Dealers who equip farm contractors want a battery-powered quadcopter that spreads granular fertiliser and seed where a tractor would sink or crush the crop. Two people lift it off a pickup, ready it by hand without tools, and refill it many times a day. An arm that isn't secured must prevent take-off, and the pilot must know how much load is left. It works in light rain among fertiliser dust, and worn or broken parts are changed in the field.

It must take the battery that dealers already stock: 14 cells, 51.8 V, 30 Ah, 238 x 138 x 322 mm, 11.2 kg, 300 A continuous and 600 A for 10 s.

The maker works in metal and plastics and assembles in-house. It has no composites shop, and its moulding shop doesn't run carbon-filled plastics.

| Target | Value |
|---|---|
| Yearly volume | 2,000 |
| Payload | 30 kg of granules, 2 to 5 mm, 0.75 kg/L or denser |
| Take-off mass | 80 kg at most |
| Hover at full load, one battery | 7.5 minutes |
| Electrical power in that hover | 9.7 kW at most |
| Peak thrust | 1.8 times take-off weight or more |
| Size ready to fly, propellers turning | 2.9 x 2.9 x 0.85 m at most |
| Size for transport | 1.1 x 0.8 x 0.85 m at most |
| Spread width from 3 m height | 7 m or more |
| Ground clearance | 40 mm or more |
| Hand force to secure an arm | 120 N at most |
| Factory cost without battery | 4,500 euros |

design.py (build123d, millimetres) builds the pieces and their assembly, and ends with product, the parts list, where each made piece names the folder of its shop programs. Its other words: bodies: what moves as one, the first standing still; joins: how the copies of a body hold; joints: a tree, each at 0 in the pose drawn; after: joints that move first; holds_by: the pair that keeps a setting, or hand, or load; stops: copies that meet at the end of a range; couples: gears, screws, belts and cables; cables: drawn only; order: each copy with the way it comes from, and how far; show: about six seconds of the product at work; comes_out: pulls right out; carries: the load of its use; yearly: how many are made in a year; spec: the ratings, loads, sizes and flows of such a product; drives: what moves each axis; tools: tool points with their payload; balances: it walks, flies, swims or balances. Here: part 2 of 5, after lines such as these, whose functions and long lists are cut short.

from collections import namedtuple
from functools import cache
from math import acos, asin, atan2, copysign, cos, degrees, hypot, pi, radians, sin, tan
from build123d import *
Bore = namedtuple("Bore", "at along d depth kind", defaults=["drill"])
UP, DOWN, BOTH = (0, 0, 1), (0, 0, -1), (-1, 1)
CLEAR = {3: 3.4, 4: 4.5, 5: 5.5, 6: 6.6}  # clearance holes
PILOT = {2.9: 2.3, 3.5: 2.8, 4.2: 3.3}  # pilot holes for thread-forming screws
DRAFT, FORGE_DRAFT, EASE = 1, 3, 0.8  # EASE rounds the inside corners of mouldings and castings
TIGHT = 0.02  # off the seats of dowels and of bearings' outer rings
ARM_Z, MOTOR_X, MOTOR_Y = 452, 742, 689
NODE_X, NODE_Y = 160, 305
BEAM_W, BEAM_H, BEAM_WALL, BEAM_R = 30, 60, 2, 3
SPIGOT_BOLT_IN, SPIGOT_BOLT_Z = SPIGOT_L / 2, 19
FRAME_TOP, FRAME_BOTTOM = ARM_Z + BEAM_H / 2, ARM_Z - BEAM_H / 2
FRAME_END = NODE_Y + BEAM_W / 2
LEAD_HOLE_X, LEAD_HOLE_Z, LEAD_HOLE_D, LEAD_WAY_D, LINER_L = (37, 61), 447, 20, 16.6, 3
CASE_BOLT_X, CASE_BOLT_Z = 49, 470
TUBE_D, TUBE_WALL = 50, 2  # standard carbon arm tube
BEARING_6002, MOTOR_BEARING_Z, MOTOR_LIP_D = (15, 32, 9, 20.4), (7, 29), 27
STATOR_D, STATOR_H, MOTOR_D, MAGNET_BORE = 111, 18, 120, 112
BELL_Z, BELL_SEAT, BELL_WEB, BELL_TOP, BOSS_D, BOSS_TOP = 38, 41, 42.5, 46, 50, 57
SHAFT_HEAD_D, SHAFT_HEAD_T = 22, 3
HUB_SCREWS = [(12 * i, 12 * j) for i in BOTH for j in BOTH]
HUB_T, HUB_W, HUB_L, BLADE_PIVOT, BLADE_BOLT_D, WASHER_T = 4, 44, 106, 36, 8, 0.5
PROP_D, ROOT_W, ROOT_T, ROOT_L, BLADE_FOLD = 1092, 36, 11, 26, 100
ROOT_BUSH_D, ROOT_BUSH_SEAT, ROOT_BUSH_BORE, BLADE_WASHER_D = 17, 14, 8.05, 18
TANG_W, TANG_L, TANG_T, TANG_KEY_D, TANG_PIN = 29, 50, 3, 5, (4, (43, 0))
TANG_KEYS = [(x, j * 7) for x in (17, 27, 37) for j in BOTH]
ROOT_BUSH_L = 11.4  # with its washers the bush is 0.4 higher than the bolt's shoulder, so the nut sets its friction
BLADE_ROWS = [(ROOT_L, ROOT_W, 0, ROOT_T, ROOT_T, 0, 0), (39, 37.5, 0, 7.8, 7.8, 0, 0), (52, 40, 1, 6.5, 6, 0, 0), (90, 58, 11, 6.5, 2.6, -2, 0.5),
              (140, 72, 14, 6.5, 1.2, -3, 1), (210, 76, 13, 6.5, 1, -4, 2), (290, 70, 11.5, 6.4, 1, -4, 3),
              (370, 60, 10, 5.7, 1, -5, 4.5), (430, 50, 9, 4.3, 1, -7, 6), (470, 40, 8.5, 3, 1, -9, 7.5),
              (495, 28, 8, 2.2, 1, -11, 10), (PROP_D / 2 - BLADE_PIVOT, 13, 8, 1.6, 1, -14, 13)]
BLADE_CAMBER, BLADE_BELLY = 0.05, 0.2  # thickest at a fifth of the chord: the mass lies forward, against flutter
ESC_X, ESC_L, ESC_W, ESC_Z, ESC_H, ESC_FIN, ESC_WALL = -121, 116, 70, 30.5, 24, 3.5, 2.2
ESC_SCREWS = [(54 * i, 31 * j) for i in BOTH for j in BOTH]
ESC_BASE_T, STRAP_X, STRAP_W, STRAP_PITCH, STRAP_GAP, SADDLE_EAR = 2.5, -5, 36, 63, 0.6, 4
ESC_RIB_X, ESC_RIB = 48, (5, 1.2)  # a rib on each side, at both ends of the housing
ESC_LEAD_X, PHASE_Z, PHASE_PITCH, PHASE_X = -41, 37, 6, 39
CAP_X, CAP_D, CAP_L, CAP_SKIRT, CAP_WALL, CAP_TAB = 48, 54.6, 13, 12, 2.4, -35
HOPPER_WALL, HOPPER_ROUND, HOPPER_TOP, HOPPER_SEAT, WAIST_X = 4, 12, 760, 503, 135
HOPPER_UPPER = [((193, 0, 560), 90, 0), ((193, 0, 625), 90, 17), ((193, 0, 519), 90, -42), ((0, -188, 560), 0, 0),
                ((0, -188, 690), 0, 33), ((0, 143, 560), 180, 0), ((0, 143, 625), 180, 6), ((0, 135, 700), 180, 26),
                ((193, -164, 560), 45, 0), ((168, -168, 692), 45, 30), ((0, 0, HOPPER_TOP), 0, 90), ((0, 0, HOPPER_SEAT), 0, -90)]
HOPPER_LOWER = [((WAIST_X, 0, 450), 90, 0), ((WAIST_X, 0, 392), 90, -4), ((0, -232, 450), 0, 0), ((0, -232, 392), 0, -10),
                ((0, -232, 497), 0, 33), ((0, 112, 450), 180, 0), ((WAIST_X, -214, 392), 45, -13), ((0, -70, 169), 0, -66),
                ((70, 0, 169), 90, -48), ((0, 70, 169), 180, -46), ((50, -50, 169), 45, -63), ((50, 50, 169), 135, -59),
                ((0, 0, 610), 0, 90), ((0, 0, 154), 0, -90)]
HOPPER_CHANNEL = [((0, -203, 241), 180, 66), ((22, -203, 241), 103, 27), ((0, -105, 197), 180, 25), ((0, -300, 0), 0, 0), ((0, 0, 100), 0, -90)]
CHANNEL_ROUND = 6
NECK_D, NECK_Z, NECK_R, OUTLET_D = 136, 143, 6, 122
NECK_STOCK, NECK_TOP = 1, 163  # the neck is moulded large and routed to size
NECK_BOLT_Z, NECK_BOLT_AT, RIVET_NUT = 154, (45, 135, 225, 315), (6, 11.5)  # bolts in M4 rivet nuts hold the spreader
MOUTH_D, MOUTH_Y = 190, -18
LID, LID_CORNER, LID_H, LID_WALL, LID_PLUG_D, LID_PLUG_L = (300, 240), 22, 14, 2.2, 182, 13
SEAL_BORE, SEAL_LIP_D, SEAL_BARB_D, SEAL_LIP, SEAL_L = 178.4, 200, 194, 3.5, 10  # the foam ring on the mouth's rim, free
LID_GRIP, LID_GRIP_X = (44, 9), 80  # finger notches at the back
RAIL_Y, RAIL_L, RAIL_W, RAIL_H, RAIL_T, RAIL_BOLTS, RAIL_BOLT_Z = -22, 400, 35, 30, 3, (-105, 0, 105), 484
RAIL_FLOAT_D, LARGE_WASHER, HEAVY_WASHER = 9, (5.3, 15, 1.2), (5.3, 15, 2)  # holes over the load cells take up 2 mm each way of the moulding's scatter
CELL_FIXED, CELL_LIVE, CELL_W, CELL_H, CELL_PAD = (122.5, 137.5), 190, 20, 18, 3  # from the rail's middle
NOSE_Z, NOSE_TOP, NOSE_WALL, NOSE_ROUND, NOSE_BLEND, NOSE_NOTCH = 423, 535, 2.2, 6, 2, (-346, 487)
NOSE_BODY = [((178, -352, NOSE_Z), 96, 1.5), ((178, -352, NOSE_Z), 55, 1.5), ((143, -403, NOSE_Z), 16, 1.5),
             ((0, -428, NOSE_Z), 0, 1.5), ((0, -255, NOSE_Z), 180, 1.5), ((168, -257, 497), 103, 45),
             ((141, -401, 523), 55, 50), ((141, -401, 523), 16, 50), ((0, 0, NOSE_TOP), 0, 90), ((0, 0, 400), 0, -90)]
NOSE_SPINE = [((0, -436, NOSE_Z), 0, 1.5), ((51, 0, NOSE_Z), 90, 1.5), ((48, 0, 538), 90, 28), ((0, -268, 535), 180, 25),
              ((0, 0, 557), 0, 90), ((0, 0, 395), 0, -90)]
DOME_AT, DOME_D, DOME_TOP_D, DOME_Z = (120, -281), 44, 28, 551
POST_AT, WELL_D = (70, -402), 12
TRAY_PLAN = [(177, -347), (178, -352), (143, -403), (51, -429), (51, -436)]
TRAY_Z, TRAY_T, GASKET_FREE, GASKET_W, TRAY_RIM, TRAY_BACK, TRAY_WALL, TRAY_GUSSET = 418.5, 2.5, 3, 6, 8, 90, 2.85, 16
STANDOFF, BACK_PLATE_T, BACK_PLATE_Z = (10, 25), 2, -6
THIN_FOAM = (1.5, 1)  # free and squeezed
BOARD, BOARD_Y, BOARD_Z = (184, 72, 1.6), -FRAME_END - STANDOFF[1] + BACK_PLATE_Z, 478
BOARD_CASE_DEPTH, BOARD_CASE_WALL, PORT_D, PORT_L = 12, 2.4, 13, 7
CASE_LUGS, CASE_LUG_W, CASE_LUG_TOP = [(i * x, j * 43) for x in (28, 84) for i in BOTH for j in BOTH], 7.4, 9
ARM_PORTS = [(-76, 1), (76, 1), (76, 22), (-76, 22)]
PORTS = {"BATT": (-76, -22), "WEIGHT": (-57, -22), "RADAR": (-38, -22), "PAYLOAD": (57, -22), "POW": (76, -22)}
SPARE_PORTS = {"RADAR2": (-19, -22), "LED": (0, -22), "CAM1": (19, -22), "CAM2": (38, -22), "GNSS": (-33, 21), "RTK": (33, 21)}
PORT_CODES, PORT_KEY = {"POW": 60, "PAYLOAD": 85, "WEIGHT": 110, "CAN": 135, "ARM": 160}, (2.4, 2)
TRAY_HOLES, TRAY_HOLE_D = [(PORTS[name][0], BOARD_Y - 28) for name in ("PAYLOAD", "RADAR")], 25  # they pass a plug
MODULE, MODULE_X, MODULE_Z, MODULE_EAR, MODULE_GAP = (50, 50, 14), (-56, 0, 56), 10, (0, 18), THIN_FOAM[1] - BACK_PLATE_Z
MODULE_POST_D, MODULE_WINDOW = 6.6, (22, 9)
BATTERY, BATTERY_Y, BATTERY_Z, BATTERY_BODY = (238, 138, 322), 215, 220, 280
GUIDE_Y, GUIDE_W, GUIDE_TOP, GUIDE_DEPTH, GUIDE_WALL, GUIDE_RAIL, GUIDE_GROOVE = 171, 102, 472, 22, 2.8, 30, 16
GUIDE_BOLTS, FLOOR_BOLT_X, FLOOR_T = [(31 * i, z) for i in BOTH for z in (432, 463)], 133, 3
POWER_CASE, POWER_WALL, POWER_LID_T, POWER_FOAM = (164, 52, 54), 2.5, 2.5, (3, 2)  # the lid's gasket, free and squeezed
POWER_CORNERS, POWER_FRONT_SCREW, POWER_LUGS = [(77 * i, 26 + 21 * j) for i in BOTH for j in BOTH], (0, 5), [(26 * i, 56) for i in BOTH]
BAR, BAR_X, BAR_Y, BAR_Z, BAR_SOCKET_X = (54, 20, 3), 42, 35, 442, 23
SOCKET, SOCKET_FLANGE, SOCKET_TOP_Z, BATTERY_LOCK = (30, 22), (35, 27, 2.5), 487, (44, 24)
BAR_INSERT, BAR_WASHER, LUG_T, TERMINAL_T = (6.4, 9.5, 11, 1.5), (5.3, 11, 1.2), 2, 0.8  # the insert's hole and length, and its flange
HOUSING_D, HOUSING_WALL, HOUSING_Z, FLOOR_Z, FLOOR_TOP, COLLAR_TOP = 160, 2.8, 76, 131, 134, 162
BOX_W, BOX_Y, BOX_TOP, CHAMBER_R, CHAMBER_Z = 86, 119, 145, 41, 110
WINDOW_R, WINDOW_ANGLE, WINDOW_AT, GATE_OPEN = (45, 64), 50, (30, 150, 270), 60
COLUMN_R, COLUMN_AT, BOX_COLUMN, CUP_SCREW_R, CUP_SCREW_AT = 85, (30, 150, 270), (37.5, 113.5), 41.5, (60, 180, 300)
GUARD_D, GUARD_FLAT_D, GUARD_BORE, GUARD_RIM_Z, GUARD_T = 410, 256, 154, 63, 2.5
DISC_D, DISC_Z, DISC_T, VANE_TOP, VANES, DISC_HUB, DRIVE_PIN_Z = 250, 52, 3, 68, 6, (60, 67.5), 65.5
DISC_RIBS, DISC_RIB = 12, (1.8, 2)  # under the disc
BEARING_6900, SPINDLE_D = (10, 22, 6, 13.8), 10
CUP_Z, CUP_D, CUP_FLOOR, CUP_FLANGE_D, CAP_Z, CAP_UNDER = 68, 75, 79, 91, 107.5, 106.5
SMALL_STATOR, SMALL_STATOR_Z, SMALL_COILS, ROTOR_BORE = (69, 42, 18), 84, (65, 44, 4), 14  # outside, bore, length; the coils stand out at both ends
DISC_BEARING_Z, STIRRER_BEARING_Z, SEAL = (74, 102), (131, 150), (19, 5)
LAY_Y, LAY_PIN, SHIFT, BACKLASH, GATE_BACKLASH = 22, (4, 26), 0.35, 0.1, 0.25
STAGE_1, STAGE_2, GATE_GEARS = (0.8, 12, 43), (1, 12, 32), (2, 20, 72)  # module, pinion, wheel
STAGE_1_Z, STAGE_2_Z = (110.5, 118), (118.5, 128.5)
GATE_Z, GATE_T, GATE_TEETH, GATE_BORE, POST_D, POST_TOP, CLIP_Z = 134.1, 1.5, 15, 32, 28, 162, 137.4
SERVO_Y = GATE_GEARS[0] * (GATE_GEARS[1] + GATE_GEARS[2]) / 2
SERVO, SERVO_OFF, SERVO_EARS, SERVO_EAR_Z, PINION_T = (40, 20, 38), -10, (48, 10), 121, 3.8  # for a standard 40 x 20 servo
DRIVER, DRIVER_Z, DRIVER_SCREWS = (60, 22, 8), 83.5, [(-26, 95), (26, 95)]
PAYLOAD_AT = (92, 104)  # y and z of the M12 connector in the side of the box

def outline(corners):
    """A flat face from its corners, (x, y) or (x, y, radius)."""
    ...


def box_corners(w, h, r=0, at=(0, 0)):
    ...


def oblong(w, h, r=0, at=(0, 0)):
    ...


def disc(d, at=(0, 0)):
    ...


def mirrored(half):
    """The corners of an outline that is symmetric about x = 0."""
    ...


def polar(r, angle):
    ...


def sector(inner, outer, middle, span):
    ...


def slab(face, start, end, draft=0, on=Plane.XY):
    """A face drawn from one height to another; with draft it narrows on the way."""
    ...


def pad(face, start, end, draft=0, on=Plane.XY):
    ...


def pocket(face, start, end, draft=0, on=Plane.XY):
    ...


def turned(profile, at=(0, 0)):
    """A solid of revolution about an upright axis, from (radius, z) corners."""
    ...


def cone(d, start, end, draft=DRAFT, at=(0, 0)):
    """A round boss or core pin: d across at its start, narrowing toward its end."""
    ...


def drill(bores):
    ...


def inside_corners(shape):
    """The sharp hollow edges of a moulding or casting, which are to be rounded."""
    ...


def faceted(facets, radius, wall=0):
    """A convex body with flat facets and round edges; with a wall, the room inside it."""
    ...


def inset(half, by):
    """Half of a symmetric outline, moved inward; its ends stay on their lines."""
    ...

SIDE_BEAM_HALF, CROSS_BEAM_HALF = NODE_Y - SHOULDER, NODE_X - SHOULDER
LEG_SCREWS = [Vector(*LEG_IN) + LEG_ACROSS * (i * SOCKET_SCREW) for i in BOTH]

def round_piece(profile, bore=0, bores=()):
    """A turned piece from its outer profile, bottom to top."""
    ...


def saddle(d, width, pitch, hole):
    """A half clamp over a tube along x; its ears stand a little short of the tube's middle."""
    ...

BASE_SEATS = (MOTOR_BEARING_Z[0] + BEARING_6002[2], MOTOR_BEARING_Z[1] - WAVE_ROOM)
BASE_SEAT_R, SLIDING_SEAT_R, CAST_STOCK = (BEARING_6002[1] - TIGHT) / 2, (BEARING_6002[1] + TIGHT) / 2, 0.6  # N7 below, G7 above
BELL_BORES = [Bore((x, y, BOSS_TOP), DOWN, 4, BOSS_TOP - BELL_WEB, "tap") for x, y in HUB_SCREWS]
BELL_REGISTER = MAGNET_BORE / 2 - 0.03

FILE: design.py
@cache
def bell_casting():
    """The motor's bell as cast: a spoked web, cored under the propeller's boss; parted at the magnet ring's seat.
    With ring and shaft it is balanced to G 6.3, by putty in the corner inside its rim."""
    s, hub = CAST_STOCK, BEARING_6002[3] / 2
    with BuildPart() as part:
        add(turned([(6.9, BELL_Z - s), (hub, BELL_Z - s), (hub + 0.5, BOSS_TOP - 3.5, 1), (BOSS_D / 2 - 3.4, BOSS_TOP - 3.5, 1), (BOSS_D / 2 - 3, BELL_WEB),
                    (BELL_REGISTER - 2.8, BELL_WEB, 1), (BELL_REGISTER - 2.5, BELL_Z - s), (BELL_REGISTER + s - 0.1, BELL_Z - s), (BELL_REGISTER + s, BELL_SEAT - s),
                    (MOTOR_D / 2 + s, BELL_SEAT - s), (MOTOR_D / 2 + s - 0.2, BELL_TOP, 2), (BOSS_D / 2 + 0.4, BELL_TOP, 2), (BOSS_D / 2, BOSS_TOP + s), (6.4, BOSS_TOP + s)]))
        for x, y in HUB_SCREWS:
            pad(Rot(0, 0, degrees(atan2(y, x))) * oblong(14.6, 8.4, at=(16.2, 0)), BOSS_TOP - 1, BELL_WEB, 2)
        fillet(inside_corners(part.part), EASE)
        for k in range(6):
            pocket(Rot(0, 0, 60 * k) * outline([(30, -10, 3), (47, -19, 3), (52, 0, 20), (47, 19, 3), (30, 10, 3)]), BELL_TOP + 1, BELL_WEB - 0.5, 3)
    return part.part


def make_motor_bell():
    with BuildPart() as part:
        add(bell_casting())
        add(turned([(0, 30), (65, 30), (65, BELL_TOP), (MOTOR_D / 2, BELL_TOP), (MOTOR_D / 2, BELL_SEAT), (BELL_REGISTER, BELL_SEAT), (BELL_REGISTER, BELL_Z + 0.4), (BELL_REGISTER - 0.4, BELL_Z),
                    (BEARING_6002[0] / 2, BELL_Z), (BEARING_6002[0] / 2, BOSS_TOP), (30, BOSS_TOP), (30, 65), (0, 65)]), mode=Mode.SUBTRACT)
        drill(BELL_BORES)
    return part.part


SHAFT_END = MOTOR_BEARING_Z[0] + 0.2
SHAFT_PROFILE = [(7, SHAFT_END), (7.504, SHAFT_END + 0.8), (7.504, BELL_Z + 0.5), (7.52, BELL_Z + 1.5), (7.52, BOSS_TOP), (SHAFT_HEAD_D / 2 - 0.01, BOSS_TOP),
                 (SHAFT_HEAD_D / 2 - 0.01, BOSS_TOP + SHAFT_HEAD_T - 0.5), (SHAFT_HEAD_D / 2 - 0.5, BOSS_TOP + SHAFT_HEAD_T)]
SHAFT_BORES = [Bore((0, 0, SHAFT_END), UP, 6, 13, "tap")]


def make_motor_shaft():
    return round_piece(SHAFT_PROFILE, bores=SHAFT_BORES)


BEARING_SPACER = (15.1, 19, MOTOR_BEARING_Z[1] - BASE_SEATS[0])


def make_bearing_spacer():
    """Between the inner rings, so that the retainer's screw clamps solid metal and not the balls."""
    bore, d, length = BEARING_SPACER
    return round_piece([(d / 2, 0), (d / 2, length)], bore)


HUB_OUTLINE = mirrored([(HUB_L / 2, -13, 10), (HUB_L / 2, 13, 10), (16, HUB_W / 2, 20)]) + [(-16, -HUB_W / 2, 20), (16, -HUB_W / 2, 20)]
# The pilot and both pivots are reamed in one jig, so that the blades run true on the shaft's head
HUB_BORES = [Bore((x, 0, HUB_T), DOWN, d, HUB_T, "ream") for x, d in ((0, SHAFT_HEAD_D), (-BLADE_PIVOT, BLADE_BOLT_D), (BLADE_PIVOT, BLADE_BOLT_D))]


def make_hub_plate():
    with BuildPart() as part:
        pad(outline(HUB_OUTLINE), 0, HUB_T)
        with Locations((0, 0, HUB_T)):
            with Locations(*HUB_SCREWS):
                Hole(CLEAR[4] / 2)
        drill(HUB_BORES)
    return part.part


def blade_section(x, chord, angle, thick, edge, sweep, rise):
    """Points of the upper and the lower face, from the leading to the trailing edge."""
    faces = []
    for side in (1, -1):
        points = []
        for u in (0, 0.04, 0.12, 0.3, 0.55, 0.8, 1):
            belly = (u / BLADE_BELLY) ** 0.5 * ((1 - u) / (1 - BLADE_BELLY)) ** 2
            camber = 4 * BLADE_CAMBER * chord * u * (1 - u) * (1 - edge / thick)
            v, w = chord * (0.5 - u), camber + side * (edge + (thick - edge) * belly) / 2
            lean = (2 * u - 1) * -edge * tan(radians(2 * DRAFT)) * (side > 0)
            points.append(Vector(x, sweep + v * cos(radians(angle)) - lean, ROOT_T / 2 + rise + w + v * sin(radians(angle))))
        faces.append(points)
    return faces


ROOT_BUSH_Z, TANG_Z = (ROOT_T - ROOT_BUSH_L) / 2, (ROOT_T - TANG_T) / 2
ROOT_BUSH_PROFILE = [(ROOT_BUSH_D / 2, ROOT_BUSH_Z), (ROOT_BUSH_D / 2, TANG_Z), (ROOT_BUSH_SEAT / 2 + 0.02, TANG_Z),
                     (ROOT_BUSH_SEAT / 2 + 0.02, ROOT_BUSH_Z + ROOT_BUSH_L - 0.4), (ROOT_BUSH_SEAT / 2 - 0.2, ROOT_BUSH_Z + ROOT_BUSH_L)]
TANG_OUTLINE = [(-TANG_W / 2, -TANG_W / 2, TANG_W / 2), (TANG_L, -TANG_W / 2, 8), (TANG_L, TANG_W / 2, 8), (-TANG_W / 2, TANG_W / 2, TANG_W / 2)]
TANG_BORES = [Bore((0, 0, TANG_Z + TANG_T), DOWN, ROOT_BUSH_SEAT, TANG_T, "ream")]


def make_blade_bush():
    """It is pressed into the tang, and takes the bolt's friction."""
    return round_piece(ROOT_BUSH_PROFILE, ROOT_BUSH_BORE)


def make_blade_tang():
    """It carries most of the blade's pull, 5.4 kN at top speed, past the eye."""
    with BuildPart() as part:
        pad(outline(TANG_OUTLINE) - [disc(*TANG_PIN), *(disc(TANG_KEY_D, at) for at in TANG_KEYS)], TANG_Z, TANG_Z + TANG_T)
        drill(TANG_BORES)
    return part.part


@cache
def make_blade_ccw():
    """Blades are weighed about their bush and paired within 0.02 g m; the heavier one is trimmed at its tip."""
    sections = []
    for row in BLADE_ROWS:
        upper, lower = blade_section(*row)
        sections.append(Wire([Edge.make_spline(upper), Edge.make_line(upper[-1], lower[-1]), Edge.make_spline(lower[::-1]), Edge.make_line(lower[0], upper[0])]))
    r = ROOT_W / 2
    with BuildPart() as part:
        pad(outline([(-r, -r, r), (ROOT_L + 5, -r), (ROOT_L + 5, r), (-r, r, r)]), 0, ROOT_T, 2 * DRAFT)
        split(bisect_by=Plane.YZ.offset(ROOT_L), keep=Keep.BOTTOM)
        add(Solid.make_loft(sections))
        pad(oblong(2, 6, at=(1 - r, 0)), 0, 3.6)  # a flat land for the gate; the melt meets again on the bush's unloaded side
        add([round_piece(ROOT_BUSH_PROFILE), make_blade_tang()], mode=Mode.SUBTRACT)
        pocket(disc(*TANG_PIN), 0, TANG_Z + TANG_T)
    return part.part


def make_blade_cw():
    with BuildPart() as part:
        add(make_blade_ccw().mirror(Plane.XZ))
    return part.part


ESC_BORES = [Bore((x, y, 0), UP, 3, 9, "tap") for x, y in ESC_SCREWS]
ESC_ROOF, STRAP_PILOT_TOP, ESC_COLLAR_Z = ESC_H - ESC_WALL, 14, 20


def phase_way():
    """The way out for the phase leads."""
    return slab(oblong(10, 3.6 * PHASE_PITCH, 1, (ESC_L / 2, 0)), 0, PHASE_Z - ESC_Z + 3, 3)


@cache
def controller_casting():
    with BuildPart() as part:
        pad(oblong(ESC_L, ESC_W, 6), 0, ESC_H, 1.5)
        fillet(part.edges().group_by(Axis.Z)[-1], 2)
        pocket(oblong(ESC_L - 2 * ESC_WALL, ESC_W - 2 * ESC_WALL, 4), 0, ESC_ROOF, 2)
        for x, y in ESC_SCREWS:
            add(slab(oblong(20, 20, 3.5, (x + copysign(6.3, x), y + copysign(6.3, y))), ESC_ROOF + 0.5, 0, 1.5) & slab(oblong(ESC_L - 2, ESC_W - 2, 5), 0, ESC_H, 1.5))
        for k in range(-4, 5):
            pad(oblong(ESC_L - 10, 2.6, 1, (0, 7 * k)), ESC_H, ESC_H + ESC_FIN, 4)
        fillet(inside_corners(part.part), EASE)
        for i in BOTH:
            for j in BOTH:
                pad(oblong(ESC_RIB[0], 2 * ESC_RIB[1] + 1, 1, (i * ESC_RIB_X, j * (ESC_W - 1) / 2)), 0, ESC_H - 2.5, 1.5)
        add(phase_way(), mode=Mode.SUBTRACT)
    return part.part


def make_controller_housing():
    with BuildPart() as part:
        add(controller_casting())
        drill(ESC_BORES)
    return part.part


def make_controller_base():
    """The housing's floor, with a cradle that sits on the arm tube."""
    under = ESC_Z - ESC_BASE_T
    with BuildPart() as part:
        pad(oblong(ESC_L, ESC_W, 6), ESC_Z, under, DRAFT)
        pad(oblong(STRAP_W, STRAP_PITCH - 3, 3, (STRAP_X, 0)), under, STRAP_GAP, 0.6)
        pocket(oblong(STRAP_W - 4.2, STRAP_PITCH - 7.2, 1.5, (STRAP_X, 0)), STRAP_GAP, under, 0.6)
        fillet(inside_corners(part.part), EASE)
        for i in BOTH:
            pad(oblong(9.4, 8.8, 3, (STRAP_X, i * (STRAP_PITCH / 2 - 1))), under, STRAP_GAP, 0.5)
        pocket(disc(TUBE_D), -ESC_L, ESC_L, on=Plane.YZ)
        for at in ((STRAP_X, i * STRAP_PITCH / 2) for i in BOTH):
            add([cone(PILOT[3.5] + 0.15, STRAP_GAP, STRAP_PILOT_TOP, 0.5, at), cone(3.7, ESC_Z, STRAP_PILOT_TOP, 0.5, at)], mode=Mode.SUBTRACT)
        add([cone(CLEAR[3] + 0.1, under, ESC_Z, at=at) for at in ESC_SCREWS], mode=Mode.SUBTRACT)
        # A collar keeps the leads off the edge of the tube's hole
        add(cone(LEAD_HOLE_D - 0.3, under, ESC_COLLAR_Z, at=(ESC_LEAD_X, 0)))
        add(cone(LEAD_WAY_D, ESC_COLLAR_Z, ESC_Z, at=(ESC_LEAD_X, 0)), mode=Mode.SUBTRACT)
    return part.part


def make_controller_strap():
    return saddle(TUBE_D, STRAP_W, STRAP_PITCH, 3.9)


def make_end_cap():
    """It slips over the tube's end; z along the arm, from the tab that hangs below the tube."""
    r, bore, roof = CAP_D / 2, TUBE_D / 2 + 0.03, CAP_L - CAP_WALL
    with BuildPart() as part:
        pad(oblong(20, 13, 3, (0, CAP_TAB + 6.5)), 0, 8, DRAFT)
        pocket(oblong(15.4, 13, 1.5, (0, CAP_TAB + 8.8)), 0, 5.7, DRAFT)
        add(turned([(0, CAP_L), (r - 0.3, CAP_L, 2.5), (r, 0), (r - 0.2, -CAP_SKIRT), (0, -CAP_SKIRT)]))
        add(turned([(0, roof), (bore, roof), (bore + 0.22, 0.6 - CAP_SKIRT), (bore + 0.7, -CAP_SKIRT), (0, -CAP_SKIRT)]), mode=Mode.SUBTRACT)
        fillet(inside_corners(part.part), EASE)
    return part.part


# Hopper


def neck_bores(r, depth, d=CLEAR[4]):
    """The holes for the four bolts that hold the spreader on the hopper's neck, from the radius r inward."""
    return [Bore((*polar(r, angle), NECK_BOLT_Z), (*polar(-1, angle), 0), d, depth) for angle in NECK_BOLT_AT]


HOPPER_BORES = [*(Bore((i * WAIST_X, RAIL_Y + y, RAIL_BOLT_Z), (-i, 0, 0), CLEAR[5], HOPPER_WALL + 2) for i in BOTH for y in RAIL_BOLTS),
                *neck_bores(NECK_D / 2, HOPPER_WALL + 2, RIVET_NUT[0])]


@cache
def hopper_form(wall=0):
    """The hopper's outside; with a wall, the room within."""
    r, z = NECK_D / 2 + NECK_STOCK - wall, NECK_Z + wall
    with BuildPart() as part:
        add(faceted(HOPPER_LOWER, HOPPER_ROUND, wall))
        add(faceted(HOPPER_CHANNEL, CHANNEL_ROUND, -wall), mode=Mode.SUBTRACT)
        fillet(part.edges(Select.NEW), CHANNEL_ROUND - wall)
        add(faceted(HOPPER_UPPER, HOPPER_ROUND, wall))
        add(turned([(0, z), (r, z, NECK_R - wall), (r, NECK_Z + 50), (0, NECK_Z + 50)]))
        if wall:
            fillet(inside_corners(part.part), wall)
    return part.part


def make_hopper():
    with BuildPart() as part:
        add(hopper_form())
        add(hopper_form(HOPPER_WALL), mode=Mode.SUBTRACT)
        pocket(disc(MOUTH_D, (0, MOUTH_Y)), HOPPER_TOP, HOPPER_TOP - 2 * HOPPER_WALL)
        pocket(disc(OUTLET_D), NECK_Z, NECK_Z + 2 * HOPPER_WALL)
        pocket(disc(NECK_D + 10) - disc(NECK_D), NECK_Z, NECK_TOP)
        drill(HOPPER_BORES)
    return part.part


def lid_plan(less=0):
    w, d, c = LID[0] / 2 - less, LID[1] / 2 - less, LID_CORNER - 0.6 * less
    return outline(mirrored([(w - c, -d, 12 - less), (w, c - d, 12 - less), (w, d, 14 - less)]))


def lid_grips():
    return [slab(oblong(LID_GRIP[0], 12, at=(i * LID_GRIP_X, LID[1] / 2)), 0, LID_GRIP[1], 6) for i in BOTH]


def make_hopper_lid():
    r, roof = LID_PLUG_D / 2, LID_H - LID_WALL
    with BuildPart() as part:
        pad(lid_plan(), 0, LID_H, 6)
        fillet(part.edges().group_by(Axis.Z)[-1], 3.5)
        pocket(lid_plan(LID_WALL), 0, roof, 6)
        add(turned([(r + 0.2, roof), (r - 0.1, -LID_PLUG_L), (r - 1.2, -LID_PLUG_L), (r - 1.45, roof)]))
        fillet(inside_corners(part.part), EASE)
        add(lid_grips(), mode=Mode.SUBTRACT)
        for i in BOTH:
            for j in BOTH:
                pad(oblong(LID[0] / 2 - 82, 1.6, at=(i * (LID[0] / 4 + 38.5), j * 44)), roof, SEAL_LIP + 1, 0.6)
    return part.part


def make_lid_seal():
    """It is buttoned over the rim of the mouth, and grips the lid's plug."""
    r, rim = SEAL_BORE / 2, MOUTH_D / 2
    with BuildPart() as part:
        add(turned([(r + 2.5, SEAL_LIP), (SEAL_LIP_D / 2, SEAL_LIP), (SEAL_LIP_D / 2, 0), (rim, 0), (rim, -HOPPER_WALL), (SEAL_BARB_D / 2, -HOPPER_WALL),
                    (rim - 2, -SEAL_L), (r, -SEAL_L), (r, 0)]))
    return part.part


RAIL_BORES = [*(Bore((NODE_X - WAIST_X, i * CELL_LIVE, 0), UP, RAIL_FLOAT_D, RAIL_T) for i in BOTH),
              *(Bore((0, y, HOPPER_SEAT - RAIL_BOLT_Z), (1, 0, 0), CLEAR[5], RAIL_T) for y in RAIL_BOLTS)]
RAIL_SECTION = [(0, 0), (RAIL_W, 0), (RAIL_W, RAIL_T), (RAIL_T, RAIL_T), (RAIL_T, RAIL_H), (0, RAIL_H)]


def make_hopper_rail():
    with BuildPart() as part:
        pad(outline(RAIL_SECTION), -RAIL_L / 2, RAIL_L / 2, on=Plane.XZ)
        drill(RAIL_BORES)
    return part.part


# Nose

NODE_WELL = (NODE_X + LEG_SCREWS[0].X, -NODE_Y - LEG_SCREWS[0].Y)
WELLS = [(i * x, y) for x, y in (NODE_WELL, POST_AT) for i in BOTH]
WELL_T = 2.5


@cache
def nose_form(wall=0):
    """The nose's outside: body, spine and the two antenna domes; with a wall, the room within."""
    with BuildPart() as part:
        add(faceted(NOSE_BODY, NOSE_ROUND, wall))
        add(faceted(NOSE_SPINE, NOSE_ROUND, wall))
        for i in BOTH:
            add(turned([(0, NOSE_TOP - 14), (DOME_D / 2 - wall, NOSE_TOP - 14), (DOME_TOP_D / 2 - 0.8 * wall, DOME_Z - wall, 5 - wall), (0, DOME_Z - wall)], (i * DOME_AT[0], DOME_AT[1])))
        fillet(inside_corners(part.part), NOSE_BLEND + wall)
    return part.part


def well(at, wall):
    """A screw's well in the nose: its bore, or with a wall its outside."""
    return cone(WELL_D + 2 + 2 * wall, NOSE_TOP + 1, FRAME_TOP + WELL_T * (1 - wall / NOSE_WALL), at=at)


def nose_notch():
    """Where the cover passes over the front beam and its nodes."""
    return slab(oblong(500, 200, at=(0, NOSE_NOTCH[0] + 100)), NOSE_Z, NOSE_NOTCH[1], DRAFT)


def make_nose_cover():
    with BuildPart() as part:
        add(nose_form())
        add(nose_form(NOSE_WALL), mode=Mode.SUBTRACT)
        split(bisect_by=Plane.XY.offset(NOSE_Z))
        add(nose_notch(), mode=Mode.SUBTRACT)
        for at in WELLS:
            add(well(at, NOSE_WALL) & nose_form(NOSE_WALL / 2))
            add([well(at, 0), cone(CLEAR[5] + 0.1, FRAME_TOP, FRAME_TOP + WELL_T, at=at)], mode=Mode.SUBTRACT)
        fillet([edge for edge in inside_corners(part.part) if edge.center().Z < FRAME_TOP + 2 * WELL_T], EASE)
    return part.part


TRAY_FLOOR, POST_CORE_TOP = TRAY_Z + TRAY_T, FRAME_TOP - 12
BEAM_WAYS = [*((i * x, LEAD_HOLE_Z, LEAD_WAY_D) for i in BOTH for x in LEAD_HOLE_X), *((i * CASE_BOLT_X, CASE_BOLT_Z, CLEAR[5]) for i in BOTH)]


def liners(face):
    """Collars that reach into the beam's holes and keep the cables off their edges; face looks into the beam."""
    return [face.location * cone(LEAD_HOLE_D - 0.3, 0, LINER_L, at=tuple(face.to_local_coords((i * x, face.origin.Y, LEAD_HOLE_Z)))[:2]) for i in BOTH for x in LEAD_HOLE_X]


def tray_plan(by=0):
    """Half of the tray's edge under the cover's rim, moved inward."""
    return inset(TRAY_PLAN, by)


def make_tray():
    with BuildPart() as part:
        pad(outline(mirrored([(TRAY_BACK + 10, -FRAME_END), (TRAY_BACK + 30, TRAY_PLAN[0][1]), *TRAY_PLAN])), TRAY_FLOOR, TRAY_Z)
        # A low wall inside the cover's rim, and the back wall that is bolted to the beam
        for (x0, y0), (x1, y1) in zip(lip := tray_plan(GASKET_W + 1.8)[1:4], lip[1:]):
            for i in BOTH:
                along = Plane((i * (x0 + x1) / 2, (y0 + y1) / 2, 0), x_dir=(i * (x1 - x0), y1 - y0, 0), z_dir=UP)
                pad(oblong(hypot(x1 - x0, y1 - y0) - 8, 2.2), TRAY_FLOOR, TRAY_FLOOR + TRAY_RIM, DRAFT, along)
        gussets = slab(oblong(2 * TRAY_BACK, 60, at=(0, -FRAME_END)), TRAY_FLOOR, FRAME_TOP, 0.7) - slab(oblong(2 * TRAY_BACK - 6.4, 70, at=(0, -FRAME_END - 38.4)), TRAY_FLOOR, FRAME_TOP, -0.7)
        add(gussets & slab(outline([(-FRAME_END, TRAY_FLOOR), (-FRAME_END, FRAME_TOP), (-FRAME_END - 3, FRAME_TOP), (-FRAME_END - TRAY_GUSSET, TRAY_FLOOR)]), -110, 110, on=Plane.YZ))
        for i in BOTH:
            at = (i * POST_AT[0], POST_AT[1])
            add([cone(16, TRAY_FLOOR, POST_CORE_TOP + TRAY_T, at=at), cone(9.4, POST_CORE_TOP, FRAME_TOP, at=at)])
            add([cone(11, TRAY_Z, POST_CORE_TOP, at=at), cone(PILOT[4.2] + 0.15, FRAME_TOP, POST_CORE_TOP, 0.5, at)], mode=Mode.SUBTRACT)
        add([cone(TRAY_HOLE_D, TRAY_FLOOR, TRAY_Z, at=at) for at in TRAY_HOLES], mode=Mode.SUBTRACT)
        fillet(inside_corners(part.part), EASE)
        add(liners(Plane((0, -FRAME_END, 0), z_dir=(0, 1, 0))))
        drill([Bore((x, LINER_L - FRAME_END, z), (0, -1, 0), d, LINER_L + 4) for x, z, d in BEAM_WAYS])
    return part.part


GASKET_OUTLINE = [*mirrored(tray_plan()), *mirrored(tray_plan(GASKET_W))[::-1]]


def make_nose_gasket():
    """It stops spray from the front and the sides; behind it the board's case and the modules have their own seals."""
    with BuildPart() as part:
        pad(outline(GASKET_OUTLINE), 0, GASKET_FREE)
    return part.part


# The connector board and its case lie flat here: x across, y up, z toward the nose
MODULE_SCREWS = [(x + MODULE_EAR[0], MODULE_Z + j * MODULE_EAR[1]) for x in MODULE_X for j in BOTH]
BOARD_CASE = (BOARD[0] + 2 * BOARD_CASE_WALL + 2, BOARD[1] + 2 * BOARD_CASE_WALL + 2)

BOARD_FRONT, CASE_BACK = BOARD_CASE_DEPTH + BOARD_CASE_WALL, BACK_PLATE_Z + BACK_PLATE_T
CASE_RIM, PLUG_FACE = CASE_BACK + THIN_FOAM[1], BOARD_FRONT + PORT_L
# Every port: its place, the turn of its first keyway and pole, where the lead leaves, and its code
ALL_PORTS = {**{f"ARM{k}": (at, 180 * (at[0] < 0), "ARM") for k, at in enumerate(ARM_PORTS, 1)},
             **{name: (at, -90, name if name in PORT_CODES else "CAN") for name, at in (PORTS | SPARE_PORTS).items()}}
PLATE_BOLTS = [(i * (CROSS_BEAM_HALF - SPIGOT_BOLT_IN), ARM_Z + j * SPIGOT_BOLT_Z - BOARD_Z) for i in BOTH for j in BOTH]


def port_keys(code, play=0):
    return [Rot(0, 0, angle) * oblong(4, PORT_KEY[0] - play, at=(PORT_D / 2 + 1 - 4 * play, 0)) for angle in (0, PORT_CODES[code])]


def make_connector_board():
    with BuildPart() as part:
        pad(oblong(*BOARD[:2]), 0, BOARD[2])
        with Locations(*((x, y, BOARD[2]) for x, y in MODULE_SCREWS)):
            Hole(1.6)
    return part.part


def make_board_case():
    """Its lugs stand on the back plate, and set the squeeze of the gasket under its rim."""
    with BuildPart() as part:
        pad(oblong(*BOARD_CASE, 3), CASE_RIM, BOARD_FRONT, 0.6)
        for x, y in CASE_LUGS:
            pad(oblong(CASE_LUG_W, 2 * CASE_LUG_W, 3.5, (x, y - copysign(CASE_LUG_W / 2, y))), CASE_RIM, CASE_LUG_TOP, 0.6)
        pocket(oblong(BOARD[0] + 2, BOARD[1] + 2, 1), CASE_RIM, BOARD_CASE_DEPTH, 0.6)
        add([cone(6.6, BOARD_CASE_DEPTH, BOARD[2], at=at) for at in MODULE_SCREWS])
        add([cone(PORT_D + 3.6, BOARD_FRONT, PLUG_FACE, at=at) for at, _, _ in ALL_PORTS.values()])
        fillet([edge for edge in inside_corners(part.part) if edge.center().Z > CASE_LUG_TOP + 1], EASE)
        add([cone(5.6, CASE_RIM, CASE_BACK, at=at) for at in CASE_LUGS])
        add([cone(PILOT[2.9] + 0.2, CASE_BACK, CASE_LUG_TOP, 0.5, at) for at in CASE_LUGS], mode=Mode.SUBTRACT)
        add([cone(PILOT[2.9] + 0.15, BOARD[2], BOARD_CASE_DEPTH, 0.5, at) for at in MODULE_SCREWS], mode=Mode.SUBTRACT)
        for at, turn, code in ALL_PORTS.values():
            add(cone(PORT_D + 0.15, PLUG_FACE, BOARD_CASE_DEPTH, 0.5, at), mode=Mode.SUBTRACT)
            add([slab(Pos(*at) * Rot(0, 0, turn) * key, PLUG_FACE, PLUG_FACE - PORT_KEY[1], DRAFT) for key in port_keys(code)], mode=Mode.SUBTRACT)
    return part.part


def make_back_plate():
    (x, low), (_, high), side, top = *PLATE_BOLTS[2:], BOARD_CASE[0] / 2 + 1, CASE_LUGS[-1][1] + 5
    with BuildPart() as part:
        with BuildSketch():
            add(outline(mirrored([(side - 8, -top, 3), (side - 2, low - 7, 3), (x + 7, low - 7, 5), (x + 7, high + 7, 5), (side, high + 25, 10), (side, top, 5)])))
            add([disc(CLEAR[6], at) for at in PLATE_BOLTS], mode=Mode.SUBTRACT)
            add([disc(CLEAR[3], at) for at in CASE_LUGS], mode=Mode.SUBTRACT)
            add([disc(MODULE_POST_D + 0.6, at) for at in MODULE_SCREWS], mode=Mode.SUBTRACT)
            add([oblong(*MODULE_WINDOW, 2, (x, MODULE_Z)) for x in MODULE_X], mode=Mode.SUBTRACT)
        extrude(amount=BACK_PLATE_T)
    return part.part


def foam_gasket(thickness, edge, holes):
    with BuildPart() as part:
        pad(outline(edge) - [outline(hole) if len(hole) > 2 else disc(*hole) for hole in holes], 0, thickness)
    return part.part


# A gasket is its edge and its holes: corners, or a diameter and a place
CASE_GASKET = box_corners(BOARD_CASE[0] + 1, BOARD_CASE[1] + 1, 3), [box_corners(BOARD_CASE[0] - 9, BOARD_CASE[1] - 9, 2)]
MODULE_GASKET = box_corners(*MODULE[:2], 4), [box_corners(*MODULE_WINDOW, 2), *((MODULE_POST_D + 0.2, (0, j * MODULE_EAR[1])) for j in BOTH)]


def make_case_gasket():
    return foam_gasket(THIN_FOAM[0], *CASE_GASKET)


def make_module_gasket():
    return foam_gasket(THIN_FOAM[0], *MODULE_GASKET)


# Battery bay

GUIDE_X = NODE_X - BEAM_W / 2
GUIDE_BAR = (GUIDE_W - GUIDE_GROOVE) / 2
GUIDE_BAR_Y = (GUIDE_W - GUIDE_BAR) / 2
GUIDE_BORES = [Bore((i * GUIDE_BAR_Y, BATTERY_Z - 1, FLOOR_BOLT_X - GUIDE_X), (0, 1, 0), CLEAR[5], GUIDE_WALL + 3) for i in BOTH]


def guide_groove():
    return slab(oblong(GUIDE_GROOVE, 2 * GUIDE_TOP, at=(0, GUIDE_TOP)), -GUIDE_DEPTH, GUIDE_WALL - GUIDE_RAIL, DRAFT)


@cache
def guide_moulding():
    """x along the beam, y up, z outward from the beam's inner face: two hollow bars, and between them the battery's rail."""
    height, middle = GUIDE_TOP - BATTERY_Z, (GUIDE_TOP + BATTERY_Z) / 2
    with BuildPart() as part:
        pad(oblong(GUIDE_GROOVE + 2 * GUIDE_WALL, height, 2, (0, middle)), -GUIDE_DEPTH, -GUIDE_RAIL, DRAFT)
        add(guide_groove(), mode=Mode.SUBTRACT)
        for i in BOTH:
            pad(oblong(GUIDE_BAR, height, 4, (i * GUIDE_BAR_Y, middle)), -GUIDE_DEPTH, 0, 0.6)
            for low, high in ((BATTERY_Z, 290), (290, 350), (350, 410), (410, GUIDE_TOP)):
                low, high = low + (GUIDE_WALL if low == BATTERY_Z else 0.8), high - (GUIDE_WALL if high == GUIDE_TOP else 0.8)
                pocket(oblong(GUIDE_BAR - 2 * GUIDE_WALL, high - low, 2, (i * GUIDE_BAR_Y, (low + high) / 2)), -GUIDE_DEPTH, -GUIDE_WALL, 0.6)
        fillet([edge for edge in inside_corners(part.part) if edge.center().Z > -GUIDE_WALL - 0.1], EASE)
        add([cone(CLEAR[5] + 0.1, -GUIDE_WALL, 0, at=at) for at in GUIDE_BOLTS], mode=Mode.SUBTRACT)
    return part.part


def make_battery_guide():
    with BuildPart() as part:
        add(guide_moulding())
        drill(GUIDE_BORES)
    return part.part


FLOOR_OUTLINE = mirrored([(GUIDE_X, -GUIDE_W / 2, 4), (GUIDE_X, GUIDE_W / 2, 4), (80, 95, 20)])
FLOOR_WINDOWS = [[(i * 8, -30, 8), (i * 108, -30, 8), (i * 108, 42, 8), (i * 70, 72, 8), (i * 8, 72, 8)] for i in BOTH]
FLOOR_BOLTS = [(i * FLOOR_BOLT_X, j * GUIDE_BAR_Y) for i in BOTH for j in BOTH]


def make_battery_floor():
    with BuildPart() as part:
        with BuildSketch():
            add(outline(FLOOR_OUTLINE))
            add([outline(w) for w in FLOOR_WINDOWS], mode=Mode.SUBTRACT)
            with Locations(*FLOOR_BOLTS):
                Circle(CLEAR[5] / 2, mode=Mode.SUBTRACT)
        extrude(amount=FLOOR_T)
    return part.part


# The power case: y from the rear beam's face
POWER_TOP = FRAME_BOTTOM + POWER_CASE[2]
POWER_LID_Z = POWER_TOP + POWER_FOAM[1]
POWER_MIDDLE, POWER_LID_SCREWS = (0, POWER_CASE[1] / 2), [*POWER_CORNERS, POWER_FRONT_SCREW, *POWER_LUGS]
BAR_SCREWS_X = (BAR_SOCKET_X, *LEAD_HOLE_X)
INSERT_D, INSERT_L, POWER_LID_BOSS, SOCKET_COLLAR, LID_STOP_D, LID_PILOT_L = 6, 8, 7, 3, 5.4, 9.5


def make_power_case():
    floor, seat_z = FRAME_BOTTOM + POWER_WALL, BAR_Z - BAR_INSERT[3]
    steps = [*((at, (at[0] + copysign(6, at[0]), at[1] + copysign(6, at[1] - POWER_MIDDLE[1])), 22) for at in POWER_CORNERS),
             (POWER_FRONT_SCREW, (0, POWER_FRONT_SCREW[1] - 6), 12)]
    with BuildPart() as part:
        pad(oblong(POWER_CASE[0], POWER_CASE[1] + 10, 6, (0, POWER_MIDDLE[1] - 5)), POWER_TOP, FRAME_BOTTOM, 0.6)
        split(bisect_by=Plane.XZ, keep=Keep.BOTTOM)
        for x, y in POWER_LUGS:
            pad(oblong(7.4, 14, 3.5, (x, y - 3.3)), POWER_TOP, POWER_TOP - LID_PILOT_L, 0.6)
        pocket(oblong(POWER_CASE[0] - 2 * POWER_WALL, POWER_CASE[1] - 2 * POWER_WALL, 3.5, POWER_MIDDLE), POWER_TOP, floor, 0.6)
        # The wall steps in at each corner and at the front, under the boss of the lid's screw
        for at, middle, width in steps:
            add(slab(oblong(width, 22, 5, middle), floor, POWER_TOP, 0.6) & slab(oblong(POWER_CASE[0] - 2, POWER_CASE[1] - 2, 5, POWER_MIDDLE), POWER_TOP, floor, 0.6))
            pocket(oblong(width - 2 * POWER_WALL, 22 - 2 * POWER_WALL, 2.5, middle), FRAME_BOTTOM, POWER_TOP - LID_PILOT_L - 2, 0.6)
        for at in ((i * x, BAR_Y) for i in BOTH for x in BAR_SCREWS_X):
            add(cone(12, floor, seat_z, at=at))
            add(cone(BAR_INSERT[0], seat_z, floor + 2, 0.5, at), mode=Mode.SUBTRACT)
        fillet(inside_corners(part.part), EASE)
        add([cone(PILOT[2.9] + 0.15, POWER_TOP, POWER_TOP - LID_PILOT_L, 0.5, at) for at in POWER_LID_SCREWS], mode=Mode.SUBTRACT)
        add(liners(Plane.XZ))
        drill([Bore((x, -LINER_L, z), (0, 1, 0), d, LINER_L + 3.2) for x, z, d in BEAM_WAYS])
    return part.part


POWER_LID_EDGE = mirrored([(POWER_CASE[0] / 2, 0, 3), (POWER_CASE[0] / 2, POWER_CASE[1], 3), (POWER_LUGS[1][0] + 14, POWER_CASE[1], 5), (POWER_LUGS[1][0] + 5, POWER_LUGS[1][1] + 6, 5)])
GASKET_NOTCH = LID_STOP_D / 2 + 0.2
POWER_GASKET = (mirrored([(GASKET_NOTCH, POWER_FRONT_SCREW[1] + GASKET_NOTCH, 2.5), (GASKET_NOTCH, 0.2),
                          *(corner for (x, y), j, edge in zip(POWER_CORNERS[2:], BOTH, (0.2, POWER_CASE[1] + 1))
                            for corner in [(x - GASKET_NOTCH, edge), (x - GASKET_NOTCH, y - j * GASKET_NOTCH, 2.5), (POWER_CASE[0] / 2, y - j * GASKET_NOTCH)][::-j])]),
                [box_corners(*SOCKET, 2, (0, BAR_Y)), (14, BATTERY_LOCK)])


def make_power_lid():
    """Stops round its screws set the gasket's squeeze, and a collar keeps standing water from the socket."""
    with BuildPart() as part:
        pad(outline(POWER_LID_EDGE), 0, POWER_LID_T, DRAFT)
        pad(oblong(SOCKET[0] + 5, SOCKET[1] + 5, 4, (0, BAR_Y)), POWER_LID_T, POWER_LID_T + SOCKET_COLLAR, 2)
        add(cone(11.6, 0, -POWER_LID_BOSS - 2.5, at=BATTERY_LOCK))
        fillet(inside_corners(part.part), EASE)
        pocket(oblong(SOCKET[0] + 0.6, SOCKET[1] + 0.6, 2, (0, BAR_Y)), POWER_LID_T + SOCKET_COLLAR, 0, 0.6)
        add(cone(INSERT_D, POWER_LID_T, -POWER_LID_BOSS, 0.5, BATTERY_LOCK), mode=Mode.SUBTRACT)
        add([cone(LID_STOP_D, 0, -POWER_FOAM[1], at=at) for at in POWER_LID_SCREWS])
        add([cone(3.3, POWER_LID_T, -POWER_FOAM[1], 0.5, at) for at in POWER_LID_SCREWS], mode=Mode.SUBTRACT)
    return part.part


def make_power_gasket():
    """One sheet under the lid: it seals on the case's rim and on the socket's flange."""
    return foam_gasket(POWER_FOAM[0], *POWER_GASKET)


def make_busbar():
    with BuildPart() as part:
        with BuildSketch():
            add(oblong(*BAR[:2], 3))
            with Locations(*((x - BAR_X, 0) for x in BAR_SCREWS_X)):
                Circle(CLEAR[5] / 2, mode=Mode.SUBTRACT)
        extrude(amount=BAR[2])
    return part.part


# Spreader

COLUMNS = [*(polar(COLUMN_R, a) for a in COLUMN_AT), *((i * BOX_COLUMN[0], BOX_COLUMN[1]) for i in BOTH)]
CUP_SCREWS = [polar(CUP_SCREW_R, a) for a in CUP_SCREW_AT]
SERVO_SCREWS = [(SERVO_OFF + i * SERVO_EARS[0] / 2, SERVO_Y + j * SERVO_EARS[1] / 2) for i in BOTH for j in BOTH]
GATE_PITCH = 360 / GATE_GEARS[2]
GATE_FIRST = 90 - GATE_OPEN - GATE_PITCH
GATE_STOPS = [polar(72.5, a) for a in (GATE_FIRST - 3, GATE_FIRST + (GATE_TEETH - 1) * GATE_PITCH + GATE_OPEN + 3)]
LEAD_Z, LEAD_NOTCH, BOX_DRAFT = 81.5, (8, 86.5), 0.6
PAYLOAD_BORE = Bore((BOX_W / 2 - (PAYLOAD_AT[1] - 9 - HOUSING_Z) * tan(radians(BOX_DRAFT)), *PAYLOAD_AT), (-1, 0, 0), 12.5, HOUSING_WALL + 1)


def box_plan(less=0):
    """The servo's box behind the neck."""
    return oblong(BOX_W - 2 * less, 60 - 2 * less, 7 - less, (0, BOX_Y - 30))


@cache
def housing_moulding():
    r, slope = HOUSING_D / 2 + 0.6, BOX_DRAFT
    with BuildPart() as part:
        pad(box_plan(), HOUSING_Z, FLOOR_TOP, slope)
        add(cone(2 * r, HOUSING_Z, FLOOR_TOP, slope))
        for angle in COLUMN_AT:
            pad(Rot(0, 0, angle) * oblong(19.6, 9.8, 4.8, (COLUMN_R - 4.9, 0)), HOUSING_Z, FLOOR_TOP, slope)
        columns = [slab(oblong(20, 20, 4.8, (x + copysign(5.2, x), y + 5.2)), FLOOR_Z, HOUSING_Z, slope) for x, y in COLUMNS[len(COLUMN_AT):]]
        add(slab(box_plan(HOUSING_WALL), HOUSING_Z, FLOOR_Z, slope) - [cone(2 * r - 0.4, FLOOR_Z, HOUSING_Z, slope), *columns], mode=Mode.SUBTRACT)
        add(cone(2 * (r - HOUSING_WALL), HOUSING_Z, FLOOR_Z, slope), mode=Mode.SUBTRACT)
        add([cone(6.4, HOUSING_Z, FLOOR_Z, slope, polar(COLUMN_R - 7.6, angle)) for angle in COLUMN_AT], mode=Mode.SUBTRACT)
        # The gear chamber, and the bosses for motor, lay pin and servo
        add(turned([(CHAMBER_R, FLOOR_Z), (CHAMBER_R + 0.3, CHAMBER_Z), (CHAMBER_R + 2.3, CHAMBER_Z), (CHAMBER_R + 2.6, FLOOR_Z)]))
        add([cone(8.4, FLOOR_Z, CHAMBER_Z, at=at) for at in CUP_SCREWS])
        add([cone(PILOT[3.5] + 0.2, CHAMBER_Z, FLOOR_Z, 0.5, at) for at in CUP_SCREWS], mode=Mode.SUBTRACT)
        add(cone(8, FLOOR_Z, STAGE_2_Z[1] + 0.5, at=(0, LAY_Y)))
        pocket(disc(LAY_PIN[0] + 0.05, (0, LAY_Y)), STAGE_2_Z[1], CAP_UNDER + LAY_PIN[1] + 0.2)
        add([cone(6.6, FLOOR_Z, SERVO_EAR_Z + 2.5, at=at) for at in SERVO_SCREWS])
        add([cone(PILOT[2.9] + 0.1, SERVO_EAR_Z + 2.5, FLOOR_Z + 1.5, 0.5, at) for at in SERVO_SCREWS], mode=Mode.SUBTRACT)
        fillet(inside_corners(part.part), EASE)
        add([cone(4, FLOOR_TOP, FLOOR_TOP + 3, at=at) for at in GATE_STOPS])
        for angle in WINDOW_AT:
            pocket(sector(*WINDOW_R, angle, WINDOW_ANGLE), FLOOR_Z, FLOOR_TOP)
        pocket(disc(POST_D), FLOOR_Z, FLOOR_TOP)
        add(cone(9, FLOOR_Z, FLOOR_TOP, at=(0, SERVO_Y)), mode=Mode.SUBTRACT)
        middle = (HOUSING_Z + FLOOR_TOP) / 2
        add([cone(PILOT[4.2] + 0.3, z, middle + way, 0.5, at) for at in COLUMNS for z, way in ((HOUSING_Z, -1), (FLOOR_TOP, 1))], mode=Mode.SUBTRACT)
        # A notch for the grommet of the motor's lead
        pocket(oblong(LEAD_NOTCH[0], 10, at=(0, r - 1)), HOUSING_Z, LEAD_NOTCH[1], DRAFT)
    return part.part


def make_spreader_housing():
    with BuildPart() as part:
        add(housing_moulding())
        drill([PAYLOAD_BORE])
    return part.part


COLLAR_BORES = neck_bores(HOUSING_D / 2, (HOUSING_D - NECK_D) / 2 + 1)


@cache
def collar_moulding():
    """It is bolted round the hopper's neck, and covers the gate's teeth and pinion."""
    r, neck, wall = HOUSING_D / 2, NECK_D / 2, HOUSING_WALL
    with BuildPart() as part:
        pad(box_plan(0.6), FLOOR_TOP, BOX_TOP, DRAFT)
        add(turned([(0, FLOOR_TOP), (r, FLOOR_TOP), (r - 0.5, COLLAR_TOP, 2), (0, COLLAR_TOP)]))
        add([cone(11, FLOOR_TOP, FLOOR_TOP + 4, 2, at) for at in COLUMNS[:len(COLUMN_AT)]])
        add(turned([(0, FLOOR_TOP), (r - wall, FLOOR_TOP), (r - wall - 0.5, COLLAR_TOP - wall), (neck + wall + 0.3, COLLAR_TOP - wall), (neck + wall, NECK_Z - 3),
                    (WINDOW_R[1] + 3.4, NECK_Z - 3), (WINDOW_R[1] + 3.2, GATE_Z + GATE_T + 0.4), (WINDOW_R[1] + 1.2, GATE_Z + GATE_T + 0.4),
                    (WINDOW_R[1] + 1, NECK_Z - 3), (OUTLET_D / 2 - 1.2, NECK_Z - 3), (OUTLET_D / 2 - 1, NECK_Z), (neck + 0.1, NECK_Z), (neck + 0.3, COLLAR_TOP - 1),
                    (neck + 1.3, COLLAR_TOP), (0, COLLAR_TOP)]), mode=Mode.SUBTRACT)
        for angle in NECK_BOLT_AT:
            for side in BOTH:
                pad(Rot(0, 0, angle) * oblong(r - neck - 3, 2, at=((r + neck) / 2, 4.2 * side)), COLLAR_TOP - 1, NECK_BOLT_Z - 5, DRAFT)
        pocket(box_plan(0.6 + wall) - disc(2 * (r - wall - 2)), FLOOR_TOP, BOX_TOP - 2.5, DRAFT)
        fillet(inside_corners(part.part), EASE)
        add([cone(8.6, BOX_TOP - 1, FLOOR_TOP, at=at) for at in COLUMNS[len(COLUMN_AT):]])
        add([cone(4.8, FLOOR_TOP, BOX_TOP, 0.6, at) for at in COLUMNS], mode=Mode.SUBTRACT)
    return part.part


def make_spreader_collar():
    with BuildPart() as part:
        add(collar_moulding())
        drill(COLLAR_BORES)
    return part.part


def make_disc_guard():
    """Its underside runs out smooth at the rim, so that the thrown granules glance off it and keep their speed."""
    flat, rim, under = GUARD_FLAT_D / 2, GUARD_D / 2, HOUSING_Z - GUARD_T
    with BuildPart() as part:
        add(turned([(GUARD_BORE / 2, under), (flat, under, 20), (rim, GUARD_RIM_Z),
                    (rim - 0.1, GUARD_RIM_Z + GUARD_T), (flat, HOUSING_Z, 22), (GUARD_BORE / 2 + 0.1, HOUSING_Z)]))
        for k in range(12):
            rib = outline([(flat - 4, HOUSING_Z - 1), (rim - 12, GUARD_RIM_Z + GUARD_T), (rim - 12, GUARD_RIM_Z + 5.3), (flat + 8, HOUSING_Z + 1), (flat - 4, HOUSING_Z + 1)])
            pad(rib, -1, 1, on=Plane((0, 0, 0), x_dir=(*polar(1, 15 + 30 * k), 0), z_dir=(*polar(1, 30 * k - 75), 0)))
        add([cone(6.6, HOUSING_Z, DRIVER_Z, at=at) for at in DRIVER_SCREWS])
        fillet(inside_corners(part.part), EASE)
        add([cone(PILOT[2.9] + 0.1, DRIVER_Z, under + 1.2, 0.5, at) for at in DRIVER_SCREWS], mode=Mode.SUBTRACT)
        add([cone(4.7, HOUSING_Z, under, at=at) for at in COLUMNS], mode=Mode.SUBTRACT)
    return part.part


def make_spreading_disc():
    rim, top = DISC_D / 2, DISC_Z + DISC_T
    with BuildPart() as part:
        add(turned([(SPINDLE_D / 2 + 0.16, DISC_HUB[0]), (14, DISC_HUB[0]), (38, DISC_Z), (rim, DISC_Z), (rim - 0.1, top), (38.6, top), (14.6, DISC_HUB[0] + DISC_T),
                    (8.6, DISC_HUB[0] + DISC_T), (8.5, DISC_HUB[1]), (SPINDLE_D / 2 + 0.08, DISC_HUB[1])]))
        for k in range(VANES):
            pad(Rot(0, 0, 360 * k / VANES) * oblong(rim - 42, 2.6, 1, (rim / 2 + 19, 0)), top - 1, VANE_TOP, DRAFT)
        for k in range(DISC_RIBS):
            pad(Rot(0, 0, 360 * (k + 0.5) / DISC_RIBS) * oblong(rim - 46, DISC_RIB[0], 0.7, (rim / 2 + 19, 0)), DISC_Z + 1, DISC_Z - DISC_RIB[1], DRAFT)
        fillet(inside_corners(part.part), EASE)
        pocket(oblong(20, 3.15), DISC_HUB[1], DRIVE_PIN_Z - 1.5, DRAFT)
    return part.part


SMALL_SEAT_R = BEARING_6900[1] / 2 - 0.006  # N7 round a 6900 bearing
CUP_PROFILE = [(14, CUP_Z), (CUP_D / 2, CUP_Z + 8), (CUP_D / 2, CAP_Z - 3), (CUP_FLANGE_D / 2, CAP_Z - 3), (CUP_FLANGE_D / 2, CAP_Z)]
CUP_INSIDE = [(SMALL_STATOR[0] / 2 + 0.32, CAP_Z), (SMALL_STATOR[0] / 2 + 0.02, CAP_Z - 0.3), (SMALL_STATOR[0] / 2 + 0.02, SMALL_STATOR_Z),
              (SMALL_COILS[0] / 2 + 0.8, SMALL_STATOR_Z), (SMALL_COILS[0] / 2 + 0.8, CUP_FLOOR), (SMALL_SEAT_R, CUP_FLOOR), (SMALL_SEAT_R, DISC_BEARING_Z[0]),
              (SEAL[0] / 2, DISC_BEARING_Z[0]), (SEAL[0] / 2, CUP_Z)]
CUP_BORES = [*(Bore((x, y, CAP_Z), DOWN, 3.9, 3) for x, y in CUP_SCREWS), Bore((0, CUP_D / 2, LEAD_Z), (0, -1, 0), 4.5, 5)]


def make_motor_cup():
    """Its cap and its lead are bedded in sealant."""
    with BuildPart() as part:
        add(turned([*CUP_PROFILE, *CUP_INSIDE]))
        drill(CUP_BORES)
    return part.part


CAP_PROFILE = [(14, DISC_BEARING_Z[1]), (14, CAP_UNDER), (SMALL_STATOR[0] / 2 - 0.01, CAP_UNDER), (SMALL_STATOR[0] / 2 - 0.01, CAP_Z),
               (CUP_FLANGE_D / 2, CAP_Z), (CUP_FLANGE_D / 2, CHAMBER_Z)]
CAP_SEAT_END = DISC_BEARING_Z[1] + BEARING_6900[2] + 0.2  # deeper than the bearing, so that the screws don't load its balls
CAP_INSIDE = [(9, CHAMBER_Z), (9, CAP_SEAT_END), (SMALL_SEAT_R, CAP_SEAT_END), (SMALL_SEAT_R, DISC_BEARING_Z[1] + 0.4), (SMALL_SEAT_R + 0.4, DISC_BEARING_Z[1])]
CAP_BORES = [*(Bore((x, y, CHAMBER_Z), DOWN, 3.9, CHAMBER_Z - CAP_Z) for x, y in CUP_SCREWS),
             Bore((0, LAY_Y, CHAMBER_Z), DOWN, LAY_PIN[0] - TIGHT, CHAMBER_Z - CAP_UNDER, "ream")]


def make_motor_cap():
    with BuildPart() as part:
        add(turned([*CAP_PROFILE, *CAP_INSIDE]))
        drill(CAP_BORES)
    return part.part


SEAT_R = SPINDLE_D / 2 + 0.005  # m5 in a 6900 bearing
SPINDLE_END, SPINDLE_NECK, PINION_BORE = DISC_HUB[0] - 9, DISC_HUB[0] + 0.4, 5
GEAR_GRIP = 0.012  # a side, between a gear's ground bore and its ground seat; the gears run in grease
PINION_SEAT_R = PINION_BORE / 2 + GEAR_GRIP
SPINDLE_COLLAR = (ROTOR_BORE / 2 - 0.02, DISC_BEARING_Z[0] + BEARING_6900[2])
SPINDLE_PROFILE = [(2.3, SPINDLE_END), (3, SPINDLE_END + 0.7), (3, SPINDLE_NECK), (4.5, SPINDLE_NECK), (SEAT_R, SPINDLE_NECK + 1), (SEAT_R, SPINDLE_COLLAR[1]),
                   (6.3, SPINDLE_COLLAR[1]), (SPINDLE_COLLAR[0], SPINDLE_COLLAR[1] + 0.7), (SPINDLE_COLLAR[0], DISC_BEARING_Z[1] - 0.7), (6.3, DISC_BEARING_Z[1]),
                   (SEAT_R, DISC_BEARING_Z[1]), (SEAT_R, STAGE_1_Z[0] - 0.5), (4.5, STAGE_1_Z[0]),
                   (PINION_SEAT_R, STAGE_1_Z[0]), (PINION_SEAT_R, STAGE_1_Z[1] - 0.5), (PINION_BORE / 2 - 0.3, STAGE_1_Z[1])]
SPINDLE_BORES = [Bore((-SEAT_R, 0, DRIVE_PIN_Z), (1, 0, 0), 3 - TIGHT, 2 * SEAT_R, "ream")]


def make_disc_shaft():
    return round_piece(SPINDLE_PROFILE, bores=SPINDLE_BORES)
